Industrial plants feed their transformers and medium-voltage circuits from indoor switchgear cubicles. Each phase needs a fuse support with its fuse. Together they clear a short circuit without throwing out flame or gas, and give a visible isolating gap. The circuit is always switched off elsewhere first. An electrician then opens the gap from the doorway with a hookstick, sees that it stays open, and lifts the fuse off with insulated tongs. A blown fuse must show itself without any supply or instrument.

The cubicle is dry, cooled by natural air, and has an interlocked door, so bare live parts are allowed. We need 600 a year. This is a middle-priced product: a long service life counts for more than the lowest price. The maker is a small switchgear works that assembles by hand; 600 a year won't pay for permanent metal moulds for the large parts.

It must fit these neighbours:
- four cubicle mounting points on 117 x 528 mm, with 16 mm holes and earthed spacers 12.7 mm long and up to 27 mm across;
- one-hole cable lugs, M12 or 1/2 in bolt, one from above and one from below;
- the established fuse pattern: 50.8 mm ferrules, 360 mm overall.

| Need | Target or limit |
|---|---|
| Fuse rating | 8.3 kV, 50 A, 60 Hz |
| Fault to clear | 50 kA symmetrical |
| Impulse withstand to earth | 95 kV |
| Isolating gap, open | at least 200 mm |
| Opening pull by hookstick | 50 to 200 N |
| Hookstick pull when fully open | 200 N |
| Outward cable pull, each lug | 200 N |
| Heat loss at 50 A | at most 35 W |
| Blown signal, clear of surrounding metal | at least 5 mm |
| Width x height | at most 170 x 670 mm |
| Depth from cubicle panel, closed | at most 380 mm |
| Mass with fuse | at most 15 kg |

# The design

**One blade, two posts**

The unit has to protect and isolate. I could fix the fuse in clips and put a separate knife blade above it, in series. But 360 mm of fuse and 200 mm of open gap already take 560 of the 670 mm height, leaving 110 for both cable lugs and a third live contact. So the fuse itself becomes the blade: hinged at the bottom, held in a spring clip at the top.

Two posts 310 mm apart carry it on a steel plate. Cast-epoxy posts could have their threads moulded in, but epoxy can char under a surface discharge. I choose glazed porcelain, 150 mm long, pressed and fired, with threaded brass inserts cemented into grooved pockets. With a 1 mm fibre cushion at each end, the terminals sit 152 mm from the plate. A lug bolt's head and washer behind the tang bring that down to about 142.

The severest mechanical case is the hookstick pulling at 200 N on the open fuse. The ring is 0.40 m from the pivot, so the hinge sees 80 N·m. At the lower post's foot the pull has a lever of 0.57 m, which makes about 114 N·m. Porcelain 88 mm across sees roughly 2 MPa. The 6 mm base plate carries about 81 N·m beside the foot, and 81,000 / (152 x 6² / 6) is 89 MPa against 235 yield. Even the full 114 N·m on the bolt line, less two 9 mm holes, would make 142. A 4 mm plate would reach 319 there, beyond yield.

**A hinge that lets go when asked**

A captive pin would hold the fuse safely but couldn't be undone with tongs. I use an open hook on a 17 mm copper sleeve, clamped between two cheeks by an M12 bolt. The danger is that the opening stop pushes the hook off. The stop acts about 31 mm from the pivot, so 80 N·m makes 2.6 kN there. I turn the throat 15 degrees past the stop's direction; about a quarter of that thrust then draws the hook onto the sleeve. The fuse rests at 60 degrees by its own weight and lifts off once the tongs ease it back to about 54.

The hook's hub is 57.5 wide between cheeks 58 apart. The throat, 0.2 mm wider than the sleeve, lets the fuse lean about 0.2 degrees; with the side play, that is some 1.5 mm at the clip. The round ferrule and the clip's 30 degree lead-ins have to gather that up.

Current shouldn't depend on a loose pivot. A beryllium copper strip, 32 x 2.5 mm, lies behind the hook, and a nose on the hook wipes onto it as the fuse closes. At 50 A its 80 mm² carries 0.63 A/mm².

**The clip and the pull**

The upper ferrule snaps between two silvered beryllium copper leaves, 1.5 mm thick, backed by a 1.5 mm phosphor bronze spring. One 3 mm leaf would be simpler, but stiffness goes with thickness cubed: eight units against two for the separate strips. Every tenth of ferrule tolerance would then change the grip about four times as much. I estimate 90 N a side and about 85 N at the ring to open. A buffer on the operating eye meets the clip's screw heads 1 mm beyond the seat, so a hard closing can't keep spreading the leaves.

**Inside the fuse**

An expulsion fuse vents gas, which the brief forbids. I choose silver ribbons in packed quartz sand, sealed in a glass-epoxy tube. A straight ribbon over the 304 mm core would have room for about 25 necks at 12 mm spacing. Wound round a four-finned ceramic core it grows to about 650 mm and has 46. The supply's peak, 8.3 x 1.41 = 11.7 kV, then shares out at about 255 V a neck.

Two ribbons, each 4 x 0.2 mm, give 1.6 mm² of silver and 6.5 milliohm before the holes. With the necks I estimate 8.4 milliohm, so 50² x 0.0084 = 21 W cold and perhaps 28 W hot. A tin-lead bead on each ribbon parts it in a long overload.

For the signal, a nichrome wire through the core holds a red button flush against a spring. When the ribbons part, current moves to the wire and melts it. The button drops 10 mm, and 6 of that shows below the 4 mm shelf that carries the fuse.

**Making 600 a year**

Terminal, hinge support, hinge fitting and operating eye are sand castings in aluminium bronze. Patterns suit this number, and cutting such shapes from solid would waste most of the bar. They get 1.2 degrees of draft and 1.5 mm of stock on most machined faces. The flat springs, contact and strap are laser-cut and bent, so they need no blanking dies. The base is laser-cut and powder coated, with bare spot faces where the spacers earth it.

Ferrules are the exception: 1,200 a year in thin copper, and the outside must be true for the clip. They are deep-drawn and restruck to size. Caps, sleeve and the indicator's cup, washer, button, plug and bushing are turned. The tube is sawn from wound stock, and the fibre cushions are cut with steel-rule dies. Screws, washers, the hinge bolt with its lock nut, and the solder beads are bought.

**Building it**

Inserts are cemented into the posts. The indicator is built into the bottom cap. Ribbons are wound on the core, the lower ferrule and indicator cap are soldered on, and the wire is drawn taut and brazed above. The tube is bonded into both ferrules; then sand is vibrated in through the top and the last cap soldered on.

Posts are bolted to the base from behind, then terminal, hinge support, springs and contact from the front. Fitting, strap and eye are clamped to the fuse, which is hung on its sleeve. The support's 10 mm holes on M8 bolts let me shift it about 0.7 mm each way, as far as the washers can move in their 17 mm spot faces, until the ferrule enters centrally.

**Against the brief**

- Neighbours: met. The plate has the 117 x 528 pattern, and the tangs have 13.5 mm holes. The rear bolts project 7.3 mm, within the spacers' length. The fuse is 360.2 mm long with 50.8 ferrules.
- Rating of 8.3 kV and 50 A, and the 50 kA fault: to be tested. The smallest overload that the fuse clears is also unknown until a breaking test.
- 95 kV impulse: to be tested, and my main doubt. Over 142 mm it averages 0.67 kV/mm, with little in hand near bolt heads. IEC 60071-2 gives 160 mm for 95 kV, so the posts must grow about 18 mm; the depth allows it. Creepage on the plain posts is about 160 mm, which suits only a dry cubicle.
- Isolating gap: met. The swung fuse clears the clip by about 300 mm, but the fixed terminals are closer to each other, at 227 against 200.
- Opening pull: to be tested; I estimate 60 to 110 N over the tolerances.
- Hookstick pull when open: to be tested as a whole. The base works at 142 MPa at most. The hook's 8 mm wall sees 80,000 / (57.5 x 8² / 6) = 130 against 180 yield, and the throat's curve raises it to about 165. That is too close, so the wall must grow by about 2 mm. The lower post's front bolts must hold 2.5 kN together, against about 10 kN of preload.
- Cable pull: met. The worst section is the hinge support's plate through its two bolt holes: 200 x 143 / (51 x 5.5² / 6) = 111 MPa, against 180 yield. The support's two bolts see 200 x 162 / 19 = 1.7 kN together.
- Heat loss: to be tested; 28 W estimated.
- Blown signal: met, 6 mm against 5.
- Size: met. It is 152 wide and 603 high, within 170 x 670. Depth from the panel is 340 of 380: 12.4 of spacer, 6 of plate and 321.5 to the ring.
- Mass: met, 12.8 kg of 15.
- Service life and price: not shown. Spring fatigue over the expected openings and a costing at 600 a year are still to be done.

Play at the hinge can take about a quarter of the lower contact's 1.3 mm deflection. That stays open: its least pressure must be calculated before release. I accept two more compromises. Below about 45 degrees that contact also blocks the hook's way out, so the fuse must be opened almost fully before lifting. And a fresh fuse needs the eye and hinge fitting moved across with a screwdriver, away from the cubicle.

design.py (build123d, millimetres) builds the pieces and their assembly, and ends with product, the parts list, where each made piece names the folder of its shop programs. Its other words: bodies: what moves as one, the first standing still; joins: how the copies of a body hold; joints: a tree, each at 0 in the pose drawn; holds_by: the pair that keeps a setting, or hand, or load; stops: copies that meet at the end of a range; followers: pushed along until they touch; springs: their two ends; order: each copy with the way it comes from, and how far; show: about six seconds of the product at work; stands: false if it is held, hung or bolted down; mounted: what a wall, door or bench holds; part_of: the larger machine; in_place: wound, tied or threaded where it sits; limbs: a latch, tab or flap that bends as part of its piece; yearly: how many are made in a year; spec: the ratings, loads, sizes and flows of such a product; turn: leaves its place by turning; tools: tool points with their payload; fills: oil, gas, sand, potting or vacuum in a vessel, not drawn. Part 1 of 2:

FILE: design.py
"""Indoor hinged fuse support with its current-limiting fuse: 8.3 kV, 50 A, 50 kA, 95 kV impulse."""
from math import acos, atan, cos, degrees, hypot, pi, radians, sin, tan

from build123d import *


# Base: it is bolted to the cubicle's 1/2 in (12.7) mounting spacers, which clear the rear bolt heads (7.3)
BASE_W, BASE_H, BASE_T, BASE_Z = 152, 570, 6, 318
MOUNT_D, MOUNT_X, MOUNT_Y = 16, 117, 528
EARTH_D, EARTH_DEPTH = 28, 0.3  # bare spot faces on the back, where the spacers bear and earth the base
LABEL_W, LABEL_H, LABEL_T, LABEL_Z = 52, 44, 0.5, 57
CLEAR_M6, CLEAR_M8, CLEAR_M10, CLEAR_M12 = 6.6, 9, 11, 12.2

# Post insulators, with the 2 in bolt circle of indoor class A-20
POST_PITCH, POST_L, BOLT_CIRCLE = 310, 150, 50.8
FOOT_D, FOOT_H, ROOT_D, ROOT_H, TOP_D, TOP_R = 97, 10, 88, 17, 84, 8
INSERT_D, INSERT_L, INSERT_THREAD, INSERT_DRILLED, CEMENT_T = 12, 26, 19, 23, 2
KEY_GROOVE_D, KEY_GROOVE_W, KEY_GROOVE_AT = 10.4, 3, 22
UNDERCUT, UNDERCUT_R, UNDERCUTS_AT = 1.5, 4, (13, 23)  # round grooves that key the cement in the porcelain
CUSHION_T, FOOT_CUSHION_D, TOP_CUSHION_L, TOP_CUSHION_W = 1, 90, 68, 30
HINGE_CUSHION = [(TOP_CUSHION_L / 2, -TOP_CUSHION_L / 2, 33), (TOP_CUSHION_L / 2, 6, 5), (14, 19, 5)]  # x, y and radius of its right corners
UPPER_Z, LOWER_Z = BASE_Z + POST_PITCH / 2, BASE_Z - POST_PITCH / 2
SEAT = POST_L + 2 * CUSHION_T  # from the base to the terminals

# Sand castings
DRAFT, STOCK, EDGE_R, ROOT_R, MILL_R, PLATE_T = 1.2, 1.5, 1.5, 3, 8, 6
WASHER_SPOT, WASHER_SEAT = 17, PLATE_T - 0.5  # cast proud and spot-faced
TANG_HOLE = 13.5  # ISO 273 medium clearance, for a one-hole cable lug with an M12 or 1/2 in bolt
LUG_SEAT = 28  # on the tang's front, away from the base; cast proud and faced flush

# Upper terminal
TERMINAL_W, TERMINAL_TIP_W, TERMINAL_TOP, TERMINAL_END, UPPER_HOLE = 48, 28, 89, -41, 70
BRIDGE_W, BRIDGE_H = 33, 38
POCKET_L, POCKET_W, POCKET_H = 36, 21, 27
CLIP_HOLES_X, CLIP_HOLES_Y = 15, 13

# Hinge support, measured up from its insulator's axis and out from its back
SUPPORT_W, WAIST_W, TANG_W = 73, 55, 39
SHOULDER_Y, NECK_Y, WAIST_Y, TANG_Y, TANG_END, LOWER_HOLE = 7, 22, -92, -112, -163, -143
CHEEK_TOP, CHEEK_END, CHEEK_H = -12, -69, 55
CHEEK_GAP, CHEEK_FACED, CHEEK_SPAN, SPOT_D, SINK_D = 58, 16, 69, 24, 14
PIVOT_Y, PIVOT_H = -51, 39
PAD_W, PAD_FOOT, PAD_TOP, PAD_H, CONTACT_BOLT_Y = 35, 14, 42, 15.5, 28
RIB_GAP, RIB_END, LEDGE_TOP, LEDGE_END = 33, -95, -92, -106
WEB_END, WEB_TOP, WEB_H = -80, -48, 15
ADJUST_D = 10  # wide holes, to centre the fuse in its clip
SLEEVE_D, SLEEVE_L = 17, CHEEK_GAP  # the hinge bolt clamps it between the cheeks

# Fuse, measured up from its lower end
FUSE_L, FUSE_Z, FUSE_H = 360.2, 134, 85  # FUSE_H: from the terminals' backs to its axis
FERRULE_D, FERRULE_L, FERRULE_T, FERRULE_BEND, FLARE = 50.8, 51, 1.5, 3, 55
FILL_HOLE, LEG_SLOT, TUBE_CHAMFER = 30, 1.5, 2
CAP_D, CAP_T, CHAMFER = 44, 4, 0.5
TUBE_D, TUBE_WALL = 47.5, 3
FERRULE_R, FLOOR_Z = FERRULE_D / 2, CAP_T + FERRULE_T
BOND = 0.1  # play in soldered and glued seats
TUBE_L = FUSE_L - 2 * (FLOOR_Z + BOND)  # it seats in the corners of both ferrules, and backs them under the clamps
CORE_L, CORE_HUB, CORE_BORE, FIN_SQUARE, FIN_R = 304, 12, 4, 20, 2
NOTCH_L, NOTCH_DEPTH, BEAD_D, BEAD_T = 8, 4, 3, 1
RIBBON_W, RIBBON_T, RIBBON_RISE, RIBBON_SPANS, NECK_HOLE, NECK_PITCH = 4, 0.2, 12, 25, 2.5, 12
END_T, END_BEND, END_W, LEG_W, LEG_X, TAB_W, TAB_H = 1.2, 1.2, 14, 8, 18, 10, 13
LEG_TRIM = 4  # spare length on the legs for the fired core's scatter, cut off once they are soldered
CORE_Z, SPAN_Y = (FUSE_L - CORE_L) / 2, FIN_SQUARE / 2 + FIN_R
RIBBON_SLOPE = RIBBON_RISE / (FIN_SQUARE + pi / 2 * (FIN_R + RIBBON_T / 2))

# Blown-fuse indicator
CUP_D, CUP_BORE, CUP_Z, CUP_ROOF, FLOOR_D, LIP_T = 15, 12, 3, 20, 13, 0.8
BUTTON_HOLE, BUTTON_BORE, BUTTON_FLOOR, BUTTON_TRAVEL, BUTTON_PLAY = 10, 7, 1.5, 10, 0.3
PLUG_T, PLUG_STEM, PLUG_L, PLUG_BORE = 1, 2, 4, 0.5
DISC_T, DISC_BORE, SEAL_D, SEAL_T, GLAND_D, GLAND_T = 1.5, 0.5, 4, 1, 5, 0.8
WIRE_D, CRIMP_D, WIRE_BEND, WIRE_TAIL = 0.25, 0.2, 0.5, 9
SAND_HOLE_X = WIRE_BEND - CORE_BORE / 2
COIL_D, COIL_WIRE, COIL_TURNS, COIL_FREE = 6.4, 0.6, 16, 35
COIL_Z, CUP_FLOOR = BUTTON_FLOOR + PLUG_T, 2 * DISC_T + GLAND_T
CUP_L = CUP_ROOF + CUP_FLOOR - CUP_Z
WIRE_L = CORE_Z + CORE_L + END_T + WIRE_D / 2 - BUTTON_FLOOR

# Hinge fitting, measured from the pivot
PIVOT = (0, -SEAT - PIVOT_H, LOWER_Z + PIVOT_Y)
CRADLE_Y, SHELF_Z = PIVOT_H - FUSE_H, FUSE_Z - PIVOT[2]
CRADLE_R, CRADLE_GAP, SHELF_R, SHELF_T, STRAP_Z = 31, 0.8, 24, 4, 45  # CRADLE_GAP lets the strap draw tight
NECK_TOP, NECK_FOOT = (CRADLE_Y + 12, SHELF_Z + 12), (CRADLE_Y + 18, SHELF_Z - 2)  # the hook's root in the cradle
SIGHT_HOLE = 16  # for the indicator
EAR_PITCH, EAR_W, EAR_T = 74, 21, 12
HOOK_W, THROAT_R, MOUTH, PRONG_L, TIP_R = 44, SLEEVE_D / 2 + 0.1, 50, 37, 3.5
FORK_W, FORK_AT, PRONG_R, PRONG_TAPER = 20, 31, 4.5, 18
OPEN, HUNG_AT, THROAT = 60, 54, 75  # the throat is turned past the open angle, so that the stop seats the hook
HOOK_LIP, HOOK_WALL, HOOK_STOCK, HUMP_R, HUMP_AT, SOLE_L = 6, 8, 2.2, 20, 1, 6  # flat soles land on the stop
HUB_W, HUB_CORNER, HUB_LEAD = CHEEK_GAP - 0.5, (-27, -9), 25  # the hub's flat sides run between the cheeks
HEEL_R, NOSE_R, NOSE_Z = THROAT_R + HOOK_WALL, 5, 3.5  # the nose wipes onto the lower contact in the last 15 degrees
STOP_H = PIVOT_H - TIP_R - PRONG_L * sin(radians(OPEN - MOUTH)) - (THROAT_R + TIP_R) * cos(radians(OPEN - MOUTH))

# Operating eye, measured from the top of the fuse
JAW_R, JAW_W, JAW_SEAT, JAW_END, EAVES, PEAK, PEAK_W, ROOF_RISE = 30.5, 40, -5.1, -23, 16.5, 40, 11, 6
RING_Y, RING_Z, RING_R, CROWN_R, CROWN_ARC, RING_D = -31, 5, 25, 14, 108, 7
EYE_SCREW_Z, BOSS_D, FRONT_BOSS, REAR_BOSS = 7, 14, -38, 32
REAR_JAW_W = 28  # between the clip's leaves, where it may stand 15 degrees out of line
BUFFER_Y, BUFFER_Z, BUFFER_H, OVERRUN = 37.5, -15, 10, 0.15  # meets the upper clip screws 1 mm (0.15 degrees) past the ferrule's seat

# Bent strips: rows of (flat, then a bend's angle and inside radius), from the first end
LEAF_W, LEAF_T, BACKING_W, BACKING_T, CLIP_BEND = 38, 1.5, 32, 1.5, 4  # stock strip thin enough to spring back
CLIP_PRELOAD, BACKING_PRELOAD, CONTACT_PRELOAD = 1.2, 3.5, 4  # degrees that the strips are bent further than they sit
LEAF_GAP, SEAT_REAR, SEAT_FRONT, LEAD_IN, LEAD_L, SPLAY = 1, 27, 16, 30, 11, 5
CLIP_H, LAND = FUSE_H - BRIDGE_H, 2.1
KNEE = Vector(FERRULE_R + LEAF_T + CLIP_BEND, -LAND).rotate(Axis.Z, -SEAT_REAR)  # centre of the bend behind the seat
LEAF = [(KNEE.X - 2 * CLIP_BEND - LEAF_T - LEAF_GAP / 2, 90, CLIP_BEND),
        (CLIP_H + KNEE.Y - BACKING_T - LEAF_T - CLIP_BEND, -SEAT_REAR, CLIP_BEND),
        (LAND, SEAT_REAR + SEAT_FRONT, FERRULE_R), (LAND, -SEAT_FRONT - LEAD_IN, CLIP_BEND), (LEAD_L, 0, 0)]
BACKING_ARM = 41
BACKING_X = (FERRULE_R + LEAF_T - CLIP_BEND) / cos(radians(SPLAY)) - (CLIP_H - BACKING_T - CLIP_BEND) * tan(radians(SPLAY))
BACKING = [(BACKING_X, 90 - SPLAY, CLIP_BEND), (BACKING_ARM, 0, 0)]  # one half
STRAP_W, STRAP_T, STRAP_BEND, STRAP_WRAP = 19, 4, 4, 69
STRAP_KNEE = Vector(STRAP_T, FERRULE_R + STRAP_T + STRAP_BEND).rotate(Axis.Z, -STRAP_WRAP)  # centre of an ear's bend
STRAP_L, STRAP_LIFT = EAR_PITCH + STRAP_W, STRAP_KNEE.Y - STRAP_T - STRAP_BEND
STRAP_EAR = STRAP_L / 2 - STRAP_KNEE.X
STRAP = [(STRAP_EAR, STRAP_WRAP, STRAP_BEND), (STRAP_T, -2 * STRAP_WRAP, FERRULE_R), (STRAP_T, STRAP_WRAP, STRAP_BEND), (STRAP_EAR, 0, 0)]
CONTACT_W, CONTACT_T, CONTACT_TOP, CONTACT_KNEE, CONTACT_SET, CONTACT_BEND, CONTACT_TAIL = 32, 2.5, 38, -54, 7, 8, 50
CONTACT = [(CONTACT_TOP - CONTACT_KNEE, -CONTACT_SET, CONTACT_BEND), (CONTACT_TAIL, 0, 0)]
END_LEG = [(LEG_X - END_BEND - END_T, -90, END_BEND), (CORE_Z - END_T - END_BEND - CAP_T, 0, 0)]
END_TAB = [(SPAN_Y - END_BEND - END_T, 90, END_BEND), (TAB_H - END_BEND, 0, 0)]
LEDGE_H = PAD_H - CONTACT_TAIL * sin(radians(CONTACT_SET)) - CONTACT_BEND * (1 - cos(radians(CONTACT_SET)))

NUT_FLATS, NUT_H = 19, 12  # DIN 980 V
LOCK_WASHER = {6: (9.9, 1.6), 8: (14.8, 2), 10: (18.1, 2.2)}  # DIN 7980 for M6, else DIN 127: outside, thickness
WASHER_BORE, WASHER_D, WASHER_T = 8.4, 16, 1.6  # ISO 7089 M8
ON, UNDER = (Align.CENTER, Align.CENTER, Align.MIN), (Align.CENTER, Align.CENTER, Align.MAX)


def both_sides(half):
    """An outline from the corners of its right half, listed upward."""
    return half + [(-x, y) for x, y in reversed(half) if x]


def bent_strip(rows, thickness, width, start=0):
    """A strip that starts on the XY plane at x = start and bends toward +z."""
    with BuildPart() as strip:
        at = Location((start, 0, 0))
        for flat, angle, radius in rows:
            with Locations(at):
                Box(flat, width, thickness, align=(Align.MIN, Align.CENTER, Align.MIN))
            at *= Pos(flat, 0, 0)
            if angle:
                centre = Pos(0, 0, radius + thickness if angle > 0 else -radius)
                with BuildSketch(Plane(at * Plane.YZ.location)):
                    Rectangle(width, thickness, align=(Align.CENTER, Align.MIN))
                revolve(axis=Axis((at * centre).position, (0, -angle, 0)), revolution_arc=abs(angle))
                at *= centre * Rot(0, -angle, 0) * centre.inverse()
    return strip.part


def make_base():
    with BuildPart() as base:
        with BuildSketch():
            Rectangle(BASE_W, BASE_H)
            with GridLocations(MOUNT_X, MOUNT_Y, 2, 2):
                Circle(MOUNT_D / 2, mode=Mode.SUBTRACT)
            for offset in (-BOLT_CIRCLE / 2, BOLT_CIRCLE / 2):  # insulator bolts
                with Locations((0, POST_PITCH / 2 + offset), (offset, -POST_PITCH / 2)):
                    Circle(CLEAR_M8 / 2, mode=Mode.SUBTRACT)
        extrude(amount=BASE_T)
        with GridLocations(MOUNT_X, MOUNT_Y, 2, 2):
            Cylinder(EARTH_D / 2, EARTH_DEPTH, align=ON, mode=Mode.SUBTRACT)
    return base.part


def make_rating_plate():
    with BuildPart() as plate:
        with BuildSketch():
            RectangleRounded(LABEL_W, LABEL_H, 3)
        extrude(amount=LABEL_T)
    return plate.part


def post_body():
    with BuildPart() as post:
        with BuildSketch(Plane.XZ) as profile:
            Polygon((0, 0), (FOOT_D / 2, 0), (FOOT_D / 2, FOOT_H), (ROOT_D / 2, ROOT_H), (TOP_D / 2, POST_L), (0, POST_L), align=None)
            for height, radius in ((0, 3), (FOOT_H, 5), (ROOT_H, 10), (POST_L, TOP_R)):
                fillet([v for v in profile.vertices() if v.X > 1 and abs(v.Y - height) < 0.01], radius)
        revolve()
    return post.part


def insert_pocket():
    radius = INSERT_D / 2 + CEMENT_T
    with BuildPart() as pocket:
        with BuildSketch(Plane.XZ):
            Rectangle(radius, INSERT_L + CEMENT_T, align=(Align.MIN, Align.MAX))
            with Locations(*[(radius + UNDERCUT - UNDERCUT_R, -depth) for depth in UNDERCUTS_AT]):
                Circle(UNDERCUT_R)
        revolve()
    return pocket.part


def make_insulator():
    pocket = insert_pocket()
    with BuildPart() as post:
        add(post_body())
        with Locations(Rot(180, 0, 0), (0, 0, POST_L)), GridLocations(BOLT_CIRCLE, 0, 2, 1):
            add(pocket, mode=Mode.SUBTRACT)
    return post.part


def insert_body():
    with BuildPart() as body:
        Cylinder(INSERT_D / 2, INSERT_L, align=UNDER)
        with Locations((0, 0, -KEY_GROOVE_AT)):  # the cement keys into this groove
            Cylinder(INSERT_D / 2, KEY_GROOVE_W, align=ON, mode=Mode.SUBTRACT)
            Cylinder(KEY_GROOVE_D / 2, KEY_GROOVE_W, align=ON)
    return body.part


def make_insert():
    with BuildPart() as insert:
        add(insert_body())
        Hole(8 / 2, INSERT_THREAD)
        Hole(6.8 / 2, INSERT_DRILLED)
    return insert.part


def make_cement():
    with BuildPart() as cement:
        add(insert_pocket())
        add(insert_body(), mode=Mode.SUBTRACT)
    return cement.part


def make_foot_cushion():
    with BuildPart() as cushion:
        Cylinder(FOOT_CUSHION_D / 2, CUSHION_T, align=ON)
        with GridLocations(BOLT_CIRCLE, 0, 2, 1):
            Hole(CLEAR_M8 / 2)
    return cushion.part


def make_top_cushion():
    with BuildPart() as cushion:
        with BuildSketch():
            SlotOverall(TOP_CUSHION_L, TOP_CUSHION_W)
        extrude(amount=CUSHION_T)
        with GridLocations(BOLT_CIRCLE, 0, 2, 1):
            Hole(CLEAR_M8 / 2)
    return cushion.part


def make_hinge_cushion():  # reaches the insulator's rim, to bear the open fuse's leverage
    with BuildPart() as cushion:
        with BuildSketch() as outline:
            Polygon(*both_sides([corner[:2] for corner in HINGE_CUSHION]), align=None)
            for _, y, radius in HINGE_CUSHION:
                fillet([v for v in outline.vertices() if abs(v.Y - y) < 0.01], radius)
        extrude(amount=CUSHION_T)
        with GridLocations(BOLT_CIRCLE, 0, 2, 1):
            Hole(CLEAR_M8 / 2)
    return cushion.part


def bridge_pocket():
    with BuildPart() as pocket:
        with BuildSketch(Plane.XY.offset(-STOCK)):
            RectangleRounded(POCKET_L, POCKET_W, 5)
        extrude(amount=STOCK + POCKET_H, taper=DRAFT)
        fillet(pocket.edges().group_by(Axis.Z)[-1], 2)
    return pocket.part


def terminal_casting():
    waist = BRIDGE_W / 2 + 2 * ROOT_R
    with BuildPart() as casting:
        with BuildSketch(Plane.XY.offset(-STOCK)) as outline:
            Polygon(*both_sides([(TERMINAL_TIP_W / 2 - 2, TERMINAL_END), (TERMINAL_W / 2, -waist),
                                 (TERMINAL_W / 2, waist), (TERMINAL_TIP_W / 2, TERMINAL_TOP)]), align=None)
            for y, radius in ((TERMINAL_END, 16), (-waist, 8), (waist, 8), (TERMINAL_TOP, 5)):
                fillet([v for v in outline.vertices() if abs(v.Y - y) < 0.01], radius)
        extrude(amount=STOCK + PLATE_T, taper=DRAFT)
        with BuildSketch(Plane.XY.offset(-STOCK)):
            Rectangle(TERMINAL_W, BRIDGE_W)
        extrude(amount=BRIDGE_H + 2 * STOCK, taper=DRAFT)
        fillet([e for e in casting.edges() if e.is_interior], ROOT_R)
        fillet([e for e in casting.edges() if PLATE_T + ROOT_R < e.center().Z < BRIDGE_H], EDGE_R)
        with Locations((0, 0, PLATE_T)), GridLocations(0, BOLT_CIRCLE, 1, 2):
            Cone(WASHER_SPOT / 2 - 0.2, WASHER_SPOT / 2 - 1, STOCK, align=ON)
        with Locations((0, UPPER_HOLE, PLATE_T)):
            Cone(LUG_SEAT / 2 - 0.2, LUG_SEAT / 2 - 1, STOCK, align=ON)
        add(bridge_pocket(), mode=Mode.SUBTRACT)
    return casting.part


def make_upper_terminal():
    with BuildPart() as terminal:
        add(terminal_casting())
        split(bisect_by=Plane.XY)
        split(bisect_by=Plane.XY.offset(BRIDGE_H), keep=Keep.BOTTOM)
        with Locations((0, UPPER_HOLE, PLATE_T)):
            CounterBoreHole(TANG_HOLE / 2, LUG_SEAT / 2, 0)
        with Locations((0, 0, WASHER_SEAT)), GridLocations(0, BOLT_CIRCLE, 1, 2):
            CounterBoreHole(CLEAR_M8 / 2, WASHER_SPOT / 2, 0)
        with Locations((0, 0, BRIDGE_H)), GridLocations(CLIP_HOLES_X, CLIP_HOLES_Y, 2, 2):
            Hole(6 / 2, BRIDGE_H - POCKET_H + 2)
    return terminal.part


def make_clip_leaf():
    with BuildPart() as leaf:
        add(bent_strip(LEAF, LEAF_T, LEAF_W, LEAF_GAP / 2))  # its seat fits a 2 in ferrule
        with Locations((CLIP_HOLES_X / 2, 0, LEAF_T)), GridLocations(0, CLIP_HOLES_Y, 1, 2):
            Hole(CLEAR_M6 / 2, LEAF_T)
    return leaf.part


def make_backing_spring():
    with BuildPart() as spring:
        add(bent_strip(BACKING, BACKING_T, BACKING_W))
        mirror(about=Plane.YZ)
        with GridLocations(CLIP_HOLES_X, CLIP_HOLES_Y, 2, 2):
            Hole(CLEAR_M6 / 2)
    return spring.part


def upstand(x0, x1, y0, y1, height, rounds):
    """A drafted cheek or rib of the hinge support, its top corners rounded at y0 and y1."""
    high, slope = STOCK + height, tan(radians(DRAFT))
    with BuildPart() as wall:
        with BuildSketch(Plane(Location((x1, 0, -STOCK), (0, -DRAFT, 0)) * Plane.YZ.location)) as side:
            Polygon((y0, -1), (y1, -1), (y1 - high * slope, high), (y0 + high * slope, high), align=None)
            for y, radius in zip((y0, y1), rounds):
                fillet(side.vertices().sort_by_distance((y, high))[0], radius)
        extrude(amount=x0 - x1 - ROOT_R)
        fillet(wall.faces().sort_by(Axis.X)[-1].edges().sort_by(Axis.Z)[1:], EDGE_R)
        with BuildSketch(Plane.XZ) as inside:
            Polygon((0, PLATE_T), (x0, PLATE_T), (x0 + high * slope, PLATE_T + high), (0, PLATE_T + high), align=None)
            fillet(inside.vertices().sort_by_distance((x0, PLATE_T))[0], ROOT_R)
        extrude(amount=-TANG_END, mode=Mode.SUBTRACT)
    return wall.part


def support_casting():
    with BuildPart() as casting:
        add(upstand(CHEEK_GAP / 2 - STOCK - 1, SUPPORT_W / 2, CHEEK_END, CHEEK_TOP, CHEEK_H, (8, 20)))
        add(upstand(RIB_GAP / 2 - STOCK, WAIST_W / 2, RIB_END, CHEEK_END - 1, STOP_H + STOCK, (8, 8)))  # the open fuse stops on the ribs
        add(upstand(RIB_GAP / 2 + 2, CHEEK_GAP / 2, WEB_END, WEB_TOP, WEB_H, (ROOT_R, 8)))  # a web ties each rib to its cheek
        mirror(about=Plane.YZ)
        with BuildPart() as plate:
            with BuildSketch(Plane.XY.offset(-STOCK)) as outline:
                Polygon(*both_sides([(TANG_W / 2, TANG_END), (TANG_W / 2, TANG_Y), (WAIST_W / 2 - 1, WAIST_Y), (WAIST_W / 2 - 1, CHEEK_END - 8),
                                     (SUPPORT_W / 2 - 1, CHEEK_END + 12), (SUPPORT_W / 2 - 1, SHOULDER_Y), (PAD_W / 2 - 3, NECK_Y - 1)]), align=None)
                fillet([v for v in outline.vertices() if round(v.Y) in (TANG_END, TANG_Y, SHOULDER_Y)], 7)
            extrude(amount=STOCK + PLATE_T, taper=DRAFT)
            fillet(plate.edges().group_by(Axis.Z)[-1], EDGE_R)
        # A pad carries the lower contact's head, and a ledge its tail.
        for width, y0, y1, height in ((PAD_W, PAD_FOOT, PAD_TOP, PAD_H), (RIB_GAP + 2 * ROOT_R, LEDGE_END, LEDGE_TOP, LEDGE_H)):
            with BuildSketch(Plane.XY.offset(-STOCK)), Locations((0, (y0 + y1) / 2)):
                RectangleRounded(width, y1 - y0, ROOT_R)
            extrude(amount=height + 2 * STOCK, taper=DRAFT)
        with Locations((0, 0, PLATE_T)), GridLocations(BOLT_CIRCLE, 0, 2, 1):
            Cone(WASHER_SPOT / 2 - 0.2, WASHER_SPOT / 2 - 1, STOCK, align=ON)
        with Locations((0, LOWER_HOLE, PLATE_T)):
            Cone(LUG_SEAT / 2 - 0.2, LUG_SEAT / 2 - 1, STOCK, align=ON)
        split(bisect_by=Plane.XY.offset(-STOCK))
    return casting.part


def make_hinge_support():
    with BuildPart() as support:
        add(support_casting())
        split(bisect_by=Plane.XY)
        for width, y0, y1, floor in ((SUPPORT_W, 0, PAD_TOP, PAD_H), (WAIST_W, RIB_END, CHEEK_END - 1, STOP_H), (RIB_GAP, TANG_Y, CHEEK_END, LEDGE_H)):
            with Locations((0, (y0 + y1) / 2, floor)):
                Box(width, y1 - y0, CHEEK_H, align=ON, mode=Mode.SUBTRACT)
        with BuildSketch(Plane.XY.offset(CHEEK_FACED)), Locations((0, (CHEEK_TOP + CHEEK_END) / 2)):
            RectangleRounded(CHEEK_GAP, CHEEK_TOP - CHEEK_END + 2 * MILL_R, MILL_R)
        extrude(amount=CHEEK_H, mode=Mode.SUBTRACT)
        with Locations((0, NECK_Y)):  # the pad stands clear of the insulator's shoulder
            Box(SUPPORT_W, PAD_TOP, PLATE_T, align=(Align.CENTER, Align.MIN, Align.MIN), mode=Mode.SUBTRACT)
        with Locations((0, LOWER_HOLE, PLATE_T)):
            CounterBoreHole(TANG_HOLE / 2, LUG_SEAT / 2, 0)
        with Locations((0, CONTACT_BOLT_Y)):
            Hole(10 / 2)
        with Locations((0, 0, WASHER_SEAT)), GridLocations(BOLT_CIRCLE, 0, 2, 1):
            CounterBoreHole(ADJUST_D / 2, WASHER_SPOT / 2, 0)
        with Locations(*[Location((side * CHEEK_SPAN / 2, PIVOT_Y, PIVOT_H), (0, side * 90, 0)) for side in (-1, 1)]):
            CounterBoreHole(CLEAR_M12 / 2, SPOT_D / 2, 0, CHEEK_SPAN / 2)
        with Locations(Location((CHEEK_SPAN / 2, PIVOT_Y, PIVOT_H), (0, 90, 0))):  # clears the fillet under the bolt's head
            CounterSinkHole(CLEAR_M12 / 2, SINK_D / 2, PLATE_T, 90)
    return support.part


def make_lower_contact():
    with BuildPart() as contact:
        add(bent_strip(CONTACT, CONTACT_T, CONTACT_W, CONTACT_BOLT_Y - CONTACT_TOP))
        Hole(CLEAR_M10 / 2)
    return contact.part


def make_hinge_sleeve():
    with BuildPart() as sleeve:
        Cylinder(SLEEVE_D / 2, SLEEVE_L, align=ON)
        Hole(CLEAR_M12 / 2)
    return sleeve.part


def hook_edge(stock=0):
    """The hook's working edge in (y, z) about the pivot: a chain of rounds (hollow ones negative) and their tangents."""
    pivot, tip = Vector(), Vector(THROAT_R + TIP_R, -PRONG_L).rotate(Axis.Z, -MOUTH)
    lip, hump = (Vector(at).rotate(Axis.Z, -THROAT) for at in ((-THROAT_R, -HOOK_LIP), (THROAT_R + HUMP_R, -HUMP_AT)))
    sole, nose = tip + Vector(0, SOLE_L).rotate(Axis.Z, -OPEN), Vector(PIVOT_H - PAD_H - CONTACT_T - NOSE_R, NOSE_Z)
    rounds = [(lip, 0), (pivot, -THROAT_R), (hump, HUMP_R), (tip, TIP_R), (sole, TIP_R), (hump, HOOK_WALL - HUMP_R),
              (pivot, HEEL_R), (nose, NOSE_R), (pivot, HEEL_R)]
    edges = []
    for (a, ra), (b, rb) in zip(rounds, rounds[1:]):
        out = (b - a).normalized().rotate(Axis.Z, -degrees(acos((ra - rb) / (b - a).length)))
        tangent = Edge.make_line(a + out * (ra + stock), b + out * (rb + stock))
        if edges:
            edges.append(Edge.make_tangent_arc(edges[-1] @ 1, edges[-1] % 1, tangent @ 0))
        edges.append(tangent)
    return edges


def hook_cut(stock=0):
    """The working edge, drawn on at both ends until it leaves the casting."""
    first, *_, last = edges = hook_edge(stock)
    return [Edge.make_line(first @ 0 - first % 0 * 2, first @ 0), *edges, Edge.make_line(last @ 1, last @ 1 + last % 1 * 12)]


def fork_scrap():
    """What is cut away round and between the two prongs, seen square to them."""
    end = -PRONG_L - TIP_R + 0.5
    with BuildSketch() as scrap:
        Polygon(*both_sides([(HOOK_W, end - 20), (HOOK_W, end + PRONG_TAPER), (HOOK_W / 2 + 1, end + PRONG_TAPER), (HOOK_W / 2 - 0.5, end),
                             (FORK_W / 2, end), (FORK_W / 2, -FORK_AT)]), align=None)
        fillet([v for v in scrap.vertices() if abs(v.Y - end) < 0.01], PRONG_R)
        with Locations((0, -FORK_AT)):
            Circle(FORK_W / 2)
    return scrap.sketch


def drafted_round(radius, z0, z1):
    """An upright cylinder whose ends are drafted from a parting at x = 0."""
    with BuildPart() as drum:
        with BuildSketch(Plane.YZ), Locations((0, (z0 + z1) / 2)):
            Rectangle(3 * radius, z1 - z0)
        extrude(amount=radius + 1, both=True, taper=DRAFT)
        Cylinder(radius, 4 * z1, mode=Mode.INTERSECT)
    return drum.part


def cradle_core():
    with BuildPart() as core:
        add(drafted_round(FERRULE_R - STOCK, SHELF_Z + CAP_T + STOCK, STRAP_Z + 30))
        add(drafted_round(CAP_D / 2 - STOCK, SHELF_Z + STOCK, STRAP_Z))
    return Pos(0, CRADLE_Y) * core.part


def hook_casting():
    edge = hook_edge(HOOK_STOCK)
    with BuildPart() as flanks:
        with BuildSketch(Plane.YZ.offset(HOOK_W / 2)), Locations(Rot(0, 0, -MOUTH) * Pos(*HUB_CORNER)):
            Rectangle(HUB_W, HOOK_W, align=Align.MIN)
        extrude(amount=(HUB_W - HOOK_W) / 2 + STOCK, taper=HUB_LEAD)
        mirror(about=Plane.YZ)
        Box(HOOK_W, 4 * PRONG_L, 4 * PRONG_L)
    with BuildPart() as hook:
        with BuildSketch(Plane.YZ):
            with BuildLine():
                add(edge)
                Polyline(edge[-1] @ 1, NECK_TOP, NECK_FOOT, edge[0] @ 0 * 1.6, edge[0] @ 0)
            make_face()
        extrude(amount=HUB_W / 2 + 2 * STOCK, both=True, taper=DRAFT)
        add(flanks.part, mode=Mode.INTERSECT)
    return hook.part


def fitting_casting():
    with BuildPart() as casting:
        with Locations((0, CRADLE_Y)):
            add(drafted_round(CRADLE_R, SHELF_Z - SHELF_T, STRAP_Z + EAR_W / 2))
        with BuildSketch(Plane.YZ), Locations((CRADLE_Y + CRADLE_GAP - STOCK, 0)):
            Rectangle(2 * CRADLE_R, 2 * STRAP_Z, align=Align.MIN)
        extrude(amount=CRADLE_R + 1, both=True, taper=DRAFT, mode=Mode.INTERSECT)
        with Locations((0, CRADLE_Y)):
            add(drafted_round(SHELF_R, SHELF_Z - SHELF_T, SHELF_Z + STOCK + 1))
        with BuildPart() as ears:
            with BuildSketch(Plane.YZ), Locations((CRADLE_Y + CRADLE_GAP - STOCK, STRAP_Z)):
                Rectangle(EAR_T + STOCK, EAR_W, align=(Align.MIN, Align.CENTER))
            extrude(amount=STRAP_L / 2 + 0.5, both=True, taper=DRAFT)
            fillet([e for e in ears.edges().filter_by(Axis.Y) if abs(e.center().X) > CRADLE_R], EAR_W / 2 - 1)
        add(hook_casting())
        add(cradle_core(), mode=Mode.SUBTRACT)
    return casting.part


def make_hinge_fitting():
    milled, beyond = hook_cut(), hook_cut(2 * STOCK)
    with BuildPart() as fitting:
        add(fitting_casting())
        with Locations((0, CRADLE_Y, SHELF_Z)):
            Cylinder(CAP_D / 2, STRAP_Z, align=ON, mode=Mode.SUBTRACT)  # the cap bears here, far from the strap
            Hole(SIGHT_HOLE / 2, 2 * SHELF_T)
        with Locations((0, CRADLE_Y, SHELF_Z + CAP_T)):
            Cylinder(FERRULE_R, STRAP_Z, align=ON, mode=Mode.SUBTRACT)  # seat for a 2 in ferrule
        with Locations((0, CRADLE_Y + CRADLE_GAP, SHELF_Z)):
            Box(2 * STRAP_L, FERRULE_D, STRAP_Z, align=(Align.CENTER, Align.MAX, Align.MIN), mode=Mode.SUBTRACT)
        with Locations(Location((0, CRADLE_Y, STRAP_Z), (90, 0, 0))), GridLocations(EAR_PITCH, 0, 2, 1):
            Hole(6 / 2, 2 * EAR_T)
        with BuildSketch(Plane.YZ):
            with BuildLine():
                add(milled + beyond)
                Line(milled[0] @ 0, beyond[0] @ 0)
                Line(milled[-1] @ 1, beyond[-1] @ 1)
            make_face()
        extrude(amount=HUB_W, both=True, mode=Mode.SUBTRACT)
        with BuildSketch(Plane.YZ.offset(HUB_W / 2), Plane.YZ.offset(-HUB_W)), Locations(Rot(0, 0, -MOUTH) * Pos(*HUB_CORNER)):
            Rectangle(HUB_W, HOOK_W, align=Align.MIN)
        extrude(amount=HUB_W / 2, mode=Mode.SUBTRACT)
        with BuildSketch(Plane(Rot(90 - MOUTH, 0, 0))):
            add(fork_scrap())
        extrude(amount=-2 * HEEL_R, mode=Mode.SUBTRACT)
    return fitting.part


def make_strap():
    with BuildPart() as strap:
        add(bent_strip(STRAP, STRAP_T, STRAP_W, -STRAP_L / 2))
        fillet([e for e in strap.edges().filter_by(Axis.Z) if abs(e.center().X) > EAR_PITCH / 2], STRAP_W / 2 - 0.5)
        with GridLocations(EAR_PITCH, 0, 2, 1):
            Hole(CLEAR_M6 / 2)
    return strap.part


def gabled_round(radius, foot, peak, ridge_r):
    """An upright cylinder under a 45 degree roof, drafted from a parting at x = 0."""
    with BuildPart() as house:
        with BuildSketch(Plane.YZ) as gable:
            Polygon(*both_sides([(radius + 2, foot), (radius + 2, peak - radius - 2), (0, peak)]), align=None)
            fillet(gable.vertices().sort_by(Axis.Y)[-1], ridge_r)
        extrude(amount=radius + 1, both=True, taper=DRAFT)
        Cylinder(radius, 4 * peak, mode=Mode.INTERSECT)
    return house.part


def eye_core():
    return gabled_round(FERRULE_R - STOCK, JAW_END - 20, PEAK - ROOF_RISE, 2)


def eye_casting():
    with BuildPart() as casting:
        add(gabled_round(JAW_R, JAW_END, PEAK, 5))
        with BuildSketch(Plane.XZ) as front:
            Polygon(*both_sides([(JAW_W / 2, JAW_END - 1), (JAW_W / 2, EAVES), (PEAK_W / 2, PEAK)]), align=None)
            fillet(front.vertices().group_by(Axis.Y)[1], 10)
        extrude(amount=JAW_R + 1, both=True, mode=Mode.INTERSECT)
        fillet([e for side in casting.faces() if abs(side.normal_at().X) > 0.8 and abs(side.center().Y) < 1 for e in side.edges()
                if abs(e.center().Y) > 1], EDGE_R)
        for side in (-1, 1):
            with BuildSketch(Plane((side * REAR_JAW_W / 2, JAW_R, -JAW_R), (0, 1, 0), (side, 0, 0))):
                Rectangle(2 * JAW_R, 2 * JAW_R)
            extrude(amount=JAW_W - REAR_JAW_W, taper=-20, mode=Mode.SUBTRACT)
        with BuildSketch(Plane.YZ), Locations((BUFFER_Y + STOCK, BUFFER_Z)):
            RectangleRounded(FERRULE_R, BUFFER_H, EDGE_R, align=(Align.MAX, Align.CENTER))
        extrude(amount=REAR_JAW_W / 2 - EDGE_R, both=True, taper=DRAFT)
        run = (RING_R - CROWN_R) * tan(radians(CROWN_ARC / 2))
        with BuildLine(Plane.YZ) as ring:  # egg-shaped, so that a hookstick settles in it
            back = Line((RING_Y, RING_Z), (RING_Y, RING_Z + run))
            crown = CenterArc((RING_Y - CROWN_R, RING_Z + run), CROWN_R, 0, CROWN_ARC)
            bow = CenterArc((RING_Y - RING_R, RING_Z), RING_R, CROWN_ARC, 360 - CROWN_ARC)
            Line(crown @ 1, bow @ 0)
        with BuildSketch(Plane((0, RING_Y, RING_Z))):
            Circle(RING_D / 2)
        sweep(path=ring.wire())
        with BuildPart() as boss:
            with BuildSketch(Plane.XZ.offset(-FRONT_BOSS)), Locations((0, EYE_SCREW_Z)):
                Circle(BOSS_D / 2)
            extrude(amount=FRONT_BOSS - REAR_BOSS - STOCK)
            fillet(boss.edges().sort_by(Axis.Y)[0], 2.5)
        add(eye_core(), mode=Mode.SUBTRACT)
    return casting.part


def make_operating_eye():
    with BuildPart() as eye:
        add(eye_casting())
        split(bisect_by=Plane.XZ.offset(-BUFFER_Y))
        with Locations((0, 0, JAW_SEAT)):  # jaws for a 2 in ferrule; their shoulders rest on its corner
            Cylinder(FERRULE_R, FERRULE_L, align=UNDER, mode=Mode.SUBTRACT)
        with Locations(Location((0, REAR_BOSS, EYE_SCREW_Z), (-90, 0, 0))):
            CounterBoreHole(CLEAR_M8 / 2, BOSS_D, 0, REAR_BOSS)
            Hole(8 / 2, REAR_BOSS - FRONT_BOSS + 1)
    return eye.part


def make_tube():
    with BuildPart() as tube:
        Cylinder(TUBE_D / 2, TUBE_L)
        chamfer(tube.edges().filter_by(GeomType.CIRCLE), TUBE_CHAMFER)
        Hole(TUBE_D / 2 - TUBE_WALL)
    return tube.part


def ferrule_inside():
    """The ferrule's inner face in (r, z): floor, corner, wall and flared mouth."""
    bore, lip = FERRULE_R - FERRULE_T, FERRULE_BEND + FERRULE_T
    with BuildLine() as inside:
        floor = Line((FILL_HOLE / 2, FERRULE_T), (bore - FERRULE_BEND, FERRULE_T))
        corner = JernArc(floor @ 1, floor % 1, FERRULE_BEND, 90)
        wall = Line(corner @ 1, (bore, FERRULE_L - lip * sin(radians(FLARE))))
        JernArc(wall @ 1, wall % 1, lip, -FLARE)
    return inside.wire()


def make_ferrule():
    with BuildPart() as ferrule:
        with BuildSketch(Plane.XZ):
            make_face(ferrule_inside().offset_2d(FERRULE_T, side=Side.RIGHT).edges())
        revolve()
        with BuildSketch(), GridLocations(2 * LEG_X - LEG_SLOT, 0, 2, 1):  # for the end plate's legs
            SlotCenterToCenter(LEG_W, LEG_SLOT, rotation=90)
        extrude(amount=FERRULE_T, mode=Mode.SUBTRACT)
    return ferrule.part


def make_top_cap():
    with BuildPart() as cap:
        Cylinder(CAP_D / 2, CAP_T, align=ON)
        chamfer(cap.edges().sort_by(Axis.Z)[0], CHAMFER)
        Cylinder((FILL_HOLE - BOND) / 2, FLOOR_Z, align=ON)  # spigot
    return cap.part


def make_bottom_cap():
    with BuildPart() as cap:
        add(make_top_cap())
        with Locations((0, 0, FLOOR_Z)):  # seat of the indicator
            CounterBoreHole(BUTTON_HOLE / 2, CUP_D / 2, FLOOR_Z - CUP_Z)
    return cap.part


def make_core():  # four-finned former for the ribbons
    reach = hypot(FIN_SQUARE, FIN_SQUARE) / 2 + FIN_R
    with BuildPart() as core:
        with BuildSketch():
            Circle(CORE_HUB / 2)
            for angle in (45, -45):
                SlotOverall(2 * reach, 2 * FIN_R, rotation=angle)
            Circle(CORE_BORE / 2, mode=Mode.SUBTRACT)
        extrude(amount=CORE_L / 2, both=True)
        levels = [Location((0, 0, (n + 1 - RIBBON_SPANS / 2) * RIBBON_RISE), 45 + 90 * n) for n in range(RIBBON_SPANS - 1)]
        with Locations(*levels), GridLocations(2 * reach, 0, 2, 1):  # notches lengthen the creepage between turns
            Box(2 * NOTCH_DEPTH, 3 * FIN_R, NOTCH_L, mode=Mode.SUBTRACT)
    return core.part


def make_end_plate():  # two tabs for the ribbons, two legs through the ferrule's floor
    with BuildPart() as plate:
        Box(END_W, END_W, END_T, align=ON)
        for angle in (0, 180):
            add(bent_strip(END_LEG, END_T, LEG_W), rotation=(0, 0, angle))
            add(bent_strip(END_TAB, END_T, TAB_W), rotation=(0, 0, angle + 90))
        with Locations((SAND_HOLE_X, 0)):  # sand runs through it into the core, and the wire bends over its edge
            Hole(CORE_BORE / 2)
    return plate.part


def make_ribbon():  # wound over the core's four fins; each hole leaves a neck that melts
    climb, bend_r = atan(RIBBON_SLOPE), FIN_R + RIBBON_T / 2
    corner = Vector(FIN_SQUARE, -FIN_SQUARE, FIN_SQUARE * RIBBON_SLOPE) / 2
    with BuildSketch(Plane.YZ.offset(corner.X)) as section, Locations((corner.Y - bend_r, corner.Z)):
        Rectangle(RIBBON_T, RIBBON_W / cos(climb))
    with BuildPart() as span:
        extrude(section.sketch, FIN_SQUARE / cos(climb), dir=(-cos(climb), 0, -sin(climb)))
    with BuildPart() as pierced:
        add(span.part)
        with Locations(Rot(90, 0, degrees(climb))), GridLocations(NECK_PITCH, 0, 2, 1):
            Hole(NECK_HOLE / 2, FIN_SQUARE)
    with BuildPart() as bend:
        lead = 2 * pi * bend_r * RIBBON_SLOPE
        sweep(section.sketch, Location(corner, -90) * Edge.make_helix(lead, lead / 4, bend_r), is_frenet=True)
    places = [Location((0, 0, (n - RIBBON_SPANS // 2) * RIBBON_RISE), 90 * n) for n in range(RIBBON_SPANS)]
    with BuildPart() as ribbon:
        for feature, where in ((bend, places[:-1]), (pierced, places[1:-1]), (span, (places[0], places[-1]))):
            with Locations(*where):
                add(feature.part)
    return ribbon.part


def make_alloy_bead():  # parts the ribbon in a long overload
    with BuildPart() as bead:
        Cylinder(BEAD_D / 2, BEAD_T, align=ON)
    return bead.part


def cup_blank(rim):
    with BuildPart() as cup:
        Cylinder((CUP_D - BOND) / 2, CUP_L + rim, align=ON)
        with Locations((0, 0, CUP_L + rim)):
            CounterBoreHole(CUP_BORE / 2, FLOOR_D / 2, CUP_FLOOR + rim)
    return cup.part


def make_indicator_cup():  # its rim is upset over washer, seal and bushing
    with BuildPart() as cup:
        add(cup_blank(0))
        with Locations((0, 0, CUP_L)):
            Cylinder((CUP_D - BOND) / 2, LIP_T, align=ON)
        Hole(CUP_BORE / 2)
    return cup.part


def make_cup_washer():
    with BuildPart() as washer:
        Cylinder((FLOOR_D - BOND) / 2, DISC_T, align=ON)
        Hole(DISC_BORE / 2)
    return washer.part


def make_wire_seal():  # a septum: the wire is pushed through it in a hollow needle
    with BuildPart() as seal:
        Cylinder(SEAL_D / 2, SEAL_T, align=ON)
    return seal.part


def make_button():
    with BuildPart() as button:
        Cylinder((BUTTON_HOLE - BUTTON_PLAY) / 2, CUP_Z + BUTTON_TRAVEL, align=ON)
        with Locations((0, 0, CUP_Z + BUTTON_TRAVEL)):  # the skirt seats on the washer, and keeps it captive
            Cylinder((CUP_BORE - BUTTON_PLAY) / 2, CUP_ROOF - CUP_Z - BUTTON_TRAVEL, align=ON)
        with Locations((0, 0, BUTTON_FLOOR)):
            Cylinder(BUTTON_BORE / 2, CUP_L, align=ON, mode=Mode.SUBTRACT)
    return button.part


def make_wire_plug(stem=PLUG_STEM, bore=CRIMP_D):  # its stem is crimped on the wire
    with BuildPart() as plug:
        Cylinder((BUTTON_BORE - BOND) / 2, PLUG_T, align=ON)
        Cylinder(stem / 2, PLUG_L, align=ON)
        Hole(bore / 2)
    return plug.part


def make_bushing():  # its gland squeezes the seal by a fifth
    with BuildPart() as bushing:
        Cylinder((FLOOR_D - BOND) / 2, GLAND_T + DISC_T, align=ON)
        Cylinder(GLAND_D / 2, GLAND_T, align=ON, mode=Mode.SUBTRACT)
        Hole(DISC_BORE / 2)
    return bushing.part


def make_restraining_wire():
    with BuildPart() as wire:
        with BuildLine(Plane.XZ):
            FilletPolyline((0, 0), (0, WIRE_L), (WIRE_TAIL, WIRE_L), radius=WIRE_BEND)
        with BuildSketch():
            Circle(WIRE_D / 2)
        sweep()
    return wire.part


def make_indicator_spring():
    with BuildPart() as spring:
        Cylinder(COIL_D / 2, CUP_ROOF - COIL_Z, align=ON)
        Hole(COIL_D / 2 - COIL_WIRE)
    return spring.part


def hexagon(flats, height):
    with BuildPart() as head:
        Cylinder(flats * 0.58, height, align=ON)
        chamfer(head.edges().sort_by(Axis.Z)[-1], flats * 0.07)
        with BuildSketch():
            RegularPolygon(flats / 2, 6, major_radius=False)
        extrude(amount=height, mode=Mode.INTERSECT)
    return head.part


def make_screw(d, length, head, height, cheese=False, slot=0):
    with BuildPart() as screw:
        if cheese:
            Cylinder(head / 2, height, align=ON)
        else:
            add(hexagon(head, height))
        Cylinder(d / 2, length, align=UNDER)
        if slot:
            with Locations((0, 0, height)):
                Box(2 * head, slot, height * 0.8, mode=Mode.SUBTRACT)
    return screw.part


def make_lock_nut():
    with BuildPart() as nut:
        add(hexagon(NUT_FLATS, NUT_H))
        Hole(12 / 2)
    return nut.part


def make_lock_washer(d):
    outside, thickness = LOCK_WASHER[d]
    with BuildPart() as washer:
        Cylinder(outside / 2, thickness, align=ON)
        Hole(d / 2 + 0.1)
        Box(outside, 0.5, thickness, align=(Align.MIN, Align.CENTER, Align.MIN), mode=Mode.SUBTRACT)
    return washer.part


def make_plain_washer():
    with BuildPart() as washer:
        Cylinder(WASHER_D / 2, WASHER_T, align=ON)
        Hole(WASHER_BORE / 2)
    return washer.part


def facing_out(z, out):
    """A place on the centre line, out from the base's face, with y up and z toward the operator."""
    return Location((0, -out, z), (90, 0, 0))

if __name__ == "__main__":
    posts = [facing_out(UPPER_Z, CUSHION_T) * Rot(0, 0, 90), facing_out(LOWER_Z, CUSHION_T)]
    fronts = [post * Pos(x, 0, POST_L) for post in posts for x in (-BOLT_CIRCLE / 2, BOLT_CIRCLE / 2)]
    rears = [front * Pos(0, 0, -POST_L) * Rot(180, 0, 0) for front in fronts]
    spot_faces = [at * Pos(0, 0, CUSHION_T + WASHER_SEAT) for at in fronts]
    bolt_seats = [at * Pos(0, 0, WASHER_T) for at in spot_faces] + [at * Pos(0, 0, CUSHION_T + BASE_T) for at in rears]
    clip = facing_out(UPPER_Z, SEAT + BRIDGE_H)
    clip_seats = [clip * at * Pos(0, 0, BACKING_T + LEAF_T) for at in GridLocations(CLIP_HOLES_X, CLIP_HOLES_Y, 2, 2)]
    contact = facing_out(LOWER_Z + CONTACT_BOLT_Y, SEAT + PAD_H) * Rot(0, 0, -90)
    hinge = Location(PIVOT, (0, 90, 0))
    fuse = Pos(0, -SEAT - FUSE_H, FUSE_Z)
    middle, top = fuse * Pos(0, 0, FUSE_L / 2), fuse * Pos(0, 0, FUSE_L)
    ends, pair = [fuse, top * Rot(180, 0, 0)], [Rot(0, 0, 0), Rot(0, 0, 180)]
    strap = facing_out(PIVOT[2] + STRAP_Z, SEAT + FUSE_H + STRAP_LIFT)
    strap_seats = [strap * Pos(x, 0, STRAP_T) for x in (-EAR_PITCH / 2, EAR_PITCH / 2)]
    eye_seat = top * Location((0, REAR_BOSS, EYE_SCREW_Z), (-90, 0, 0))
    on_washer = {d: Pos(0, 0, thickness) for d, (_, thickness) in LOCK_WASHER.items()}
    assembly = Compound(children=[
        facing_out(BASE_Z, -BASE_T) * make_base(),  # Base-1
        facing_out(LABEL_Z, 0) * make_rating_plate(),  # Rating plate-1
        *[at * make_insulator() for at in posts],  # Insulator
        *[at * make_insert() for at in fronts + rears],  # Insert
        *[at * make_cement() for at in fronts + rears],  # Cement
        *[at * Pos(0, 0, -CUSHION_T) * make_foot_cushion() for at in posts],  # Foot cushion
        posts[0] * Pos(0, 0, POST_L) * make_top_cushion(),  # Top cushion-1
        posts[1] * Pos(0, 0, POST_L) * make_hinge_cushion(),  # Hinge cushion-1
        *[at * on_washer[8] * make_screw(8, 25, 13, 5.3) for at in bolt_seats],  # Insulator bolt
        *[at * make_lock_washer(8) for at in bolt_seats + [eye_seat]],  # Lock washer M8
        *[at * make_plain_washer() for at in spot_faces],  # Plain washer
        facing_out(UPPER_Z, SEAT) * make_upper_terminal(),  # Upper terminal-1
        clip * make_backing_spring(),  # Backing spring-1
        *[clip * Pos(0, 0, BACKING_T) * turn * make_clip_leaf() for turn in pair],  # Clip leaf
        *[at * make_lock_washer(6) for at in clip_seats + strap_seats],  # Lock washer M6
        *[at * on_washer[6] * make_screw(6, 16, 10, 3.9, cheese=True, slot=1.6) for at in clip_seats],  # Clip screw
        facing_out(LOWER_Z, SEAT) * make_hinge_support(),  # Hinge support-1
        contact * make_lower_contact(),  # Lower contact-1
        contact * Pos(0, 0, CONTACT_T) * make_lock_washer(10),  # Lock washer M10-1
        contact * Pos(0, 0, CONTACT_T) * on_washer[10] * make_screw(10, 16, 16, 6.4),  # Contact bolt-1
        hinge * Pos(0, 0, -SLEEVE_L / 2) * make_hinge_sleeve(),  # Hinge sleeve-1
        hinge * Pos(0, 0, CHEEK_SPAN / 2) * Rot(0, 0, 30) * make_screw(12, 85, 18, 7.5),  # Hinge bolt-1
        hinge * Rot(180, 0, 0) * Pos(0, 0, CHEEK_SPAN / 2) * make_lock_nut(),  # Hinge nut-1
        Pos(PIVOT) * make_hinge_fitting(),  # Hinge fitting-1
        strap * make_strap(),  # Strap-1
        *[at * on_washer[6] * make_screw(6, 16, 10, 4, slot=1.4) for at in strap_seats],  # Strap screw
        top * make_operating_eye(),  # Operating eye-1
        eye_seat * on_washer[8] * make_screw(8, 70, 13, 5, cheese=True, slot=2),  # Eye screw-1
        middle * make_tube(),  # Tube-1
        *[end * Pos(0, 0, CAP_T) * make_ferrule() for end in ends],  # Ferrule
        ends[0] * make_bottom_cap(),  # Bottom cap-1
        ends[1] * make_top_cap(),  # Top cap-1
        middle * make_core(),  # Core-1
        *[end * Pos(0, 0, CORE_Z - END_T) * make_end_plate() for end in ends],  # End plate
        *[middle * turn * make_ribbon() for turn in pair],  # Ribbon
        *[middle * turn * facing_out(0, SPAN_Y + RIBBON_T) * make_alloy_bead() for turn in pair],  # Alloy bead
        fuse * Pos(0, 0, CUP_Z) * make_indicator_cup(),  # Indicator cup-1
        fuse * Pos(0, 0, CUP_ROOF) * make_cup_washer(),  # Cup washer-1
        fuse * Pos(0, 0, CUP_ROOF + DISC_T) * make_wire_seal(),  # Wire seal-1
        fuse * Pos(0, 0, CUP_ROOF + DISC_T) * make_bushing(),  # Bushing-1
        fuse * make_button(),  # Button-1
        fuse * Pos(0, 0, BUTTON_FLOOR) * make_wire_plug(),  # Wire plug-1
        fuse * Pos(0, 0, COIL_Z) * make_indicator_spring(),  # Indicator spring-1
        fuse * Pos(0, 0, BUTTON_FLOOR) * make_restraining_wire(),  # Restraining wire-1
    ])


def copies(name, *numbers):
    return [f"{name}-{n}" for n in numbers]


def put(names, way, travel):
    return {"put": names, "from": way, "travel": travel}


def slotted(name, d, pitch, length, finish):
    return {"bought": f"{name} M{d}x{length}, silicon bronze", "material": "phosphor bronze", "finish": finish,
            "threads": [{"male": True, "d": d, "pitch": pitch, "from": [0, 0, 0], "to": [0, 0, -length]}]}


def clip_arm(name, copy, side, foot, x0, x1):
    """The springy arm of a clip leaf or of the backing spring, which bends outward above its foot."""
    root = LEAF_T + CLIP_BEND
    x = KNEE.X - CLIP_BEND - LEAF_T / 2 if foot else BACKING_X + CLIP_BEND + BACKING_T / 2
    return {"name": name, "of": copy, "box": [[x0, -LEAF_W, root], [x1, LEAF_W, 2 * CLIP_H]],
            "at": [side * x, -SEAT - BRIDGE_H - foot - root, UPPER_Z], "axis": [0, 0, side], "range": [0, 2.1]}


# Strip and spring wire are bought hard: beryllium copper mill-hardened to 660 MPa yield, phosphor bronze rolled to 550, brass to 350.
# Clip, lower contact, hook and all bolted current joints are assembled with contact grease.
MADE = {  # material, finish
    "Base": ("mild steel S235", "#a2a4a3 paint"), "Rating plate": ("aluminium 5052-H32", "aluminium"),
    "Insulator": ("porcelain", "#dcdce0 glaze"), "Insert": ("brass C360", "brass"), "Cement": ("cement", "grey"),
    "Foot cushion": ("vulcanised fibre", "grey"), "Top cushion": ("vulcanised fibre", "grey"), "Hinge cushion": ("vulcanised fibre", "grey"),
    "Upper terminal": ("bronze CuAl10", "bronze"), "Hinge support": ("bronze CuAl10", "bronze"),
    "Clip leaf": ("beryllium copper", "silver"), "Backing spring": ("phosphor bronze", "bronze"),
    "Lower contact": ("beryllium copper", "silver"), "Hinge sleeve": ("copper ETP", "copper"),
    "Hinge fitting": ("bronze CuAl10", "silver"), "Strap": ("brass C260", "bronze"), "Operating eye": ("bronze CuAl10", "bronze"),
    "Tube": ("filament-wound GRP", "#17262e paint"), "Ferrule": ("copper ETP", "silver"),
    "Top cap": ("copper ETP", "copper"), "Bottom cap": ("copper ETP", "silver"),
    "Core": ("ceramic C410", "white"), "End plate": ("copper ETP", "copper"), "Ribbon": ("fine silver", "silver"),
    "Indicator cup": ("brass C260", "brass"), "Cup washer": ("brass C360", "brass"),
    "Bushing": ("phenolic laminate", "brown plastic"), "Button": ("phenolic laminate", "#8c2a1c plastic"),
    "Wire plug": ("brass C260", "brass"), "Indicator spring": ("stainless steel 304", "stainless steel"), "Restraining wire": ("nichrome", "stainless steel"),
    "Wire seal": ("silicone", "red rubber"),
}
FORMED = {"Ribbon": {"flexible": True}, "Indicator cup": {"set": True}}  # the ribbon is soft foil, not a spring
UP, DOWN, FRONT, BACK, LEFT, RIGHT = [0, 0, 1], [0, 0, -1], [0, -1, 0], [0, 1, 0], [-1, 0, 0], [1, 0, 0]
POST_INSERTS = {1: (1, 2, 5, 6), 2: (3, 4, 7, 8)}  # two at the front, two at the foot
FUSE_Y, LIFT_OUT = -SEAT - FUSE_H, Vector(UP).rotate(Axis.X, OPEN - MOUTH)
UNHOOK = [Vector(0, 0, 7).rotate(Axis.X, HUNG_AT - THROAT), [0, 0, 6], LIFT_OUT * 70]  # out of the throat, over the hump, along the prongs
UPPER_LUG, LOWER_LUG = [0, -SEAT - PLATE_T, UPPER_Z + UPPER_HOLE], [0, -SEAT - PLATE_T, LOWER_Z + LOWER_HOLE]

product = {
    "name": "Medium-voltage hinged fuse support with fuse",
    "yearly": 600,
    "pieces": {
        **{name: {"folder": name.lower().replace(" ", "_"), "material": material, "finish": finish, **FORMED.get(name, {})}
           for name, (material, finish) in MADE.items()},
        "Insulator bolt": {"bought": "ISO4017 M8x25", "finish": "yellow zinc"},  # tightened to 8 N m in the cemented inserts
        "Plain washer": {"bought": "ISO7089 M8", "finish": "yellow zinc"},
        "Contact bolt": {"bought": "ISO4017 M10x16", "finish": "bronze"},
        "Hinge bolt": {"bought": "plain-shank hexagon bolt DIN 931 M12x85", "material": "bolt steel 23MnB4", "finish": "yellow zinc",  # 40 N m
                       "threads": [{"male": True, "d": 12, "pitch": 1.75, "from": [0, 0, -55], "to": [0, 0, -85]}]},
        "Hinge nut": {"bought": "all-metal lock nut DIN 980 V M12", "material": "bolt steel 23MnB4", "finish": "yellow zinc",
                      "threads": [{"male": False, "d": 12, "pitch": 1.75, "from": [0, 0, 0], "to": [0, 0, NUT_H]}]},
        "Clip screw": slotted("slotted cheese head screw", 6, 1, 16, "bronze"),
        "Eye screw": slotted("slotted cheese head screw", 8, 1.25, 70, "copper"),
        "Strap screw": slotted("slotted hexagon cap screw", 6, 1, 16, "dark bronze"),
        **{f"Lock washer M{d}": {"bought": f"spring lock washer DIN {7980 if d == 6 else 127} for M{d}", "material": "phosphor bronze", "finish": "bronze"}
           for d in LOCK_WASHER},
        "Alloy bead": {"bought": "tin-lead solder preform 3 x 1", "material": "tin", "finish": "tin", "grams": 0.06},
    },
    "bodies": {
        "frame": ["Base-1"],
        "fuse": ["Tube-1", "Top cap-1", "Bottom cap-1", "Core-1", "Indicator cup-1", "Cup washer-1", "Bushing-1", "Indicator spring-1", "Restraining wire-1",
                 "Wire seal-1", "Hinge fitting-1", "Strap-1", "Operating eye-1", "Eye screw-1", "Lock washer M8-9", *copies("Lock washer M6", 5, 6),
                 *[f"{name}-{n}" for name in ("Ferrule", "End plate", "Ribbon", "Alloy bead", "Strap screw") for n in (1, 2)]],
        "button": ["Button-1", "Wire plug-1"],
    },
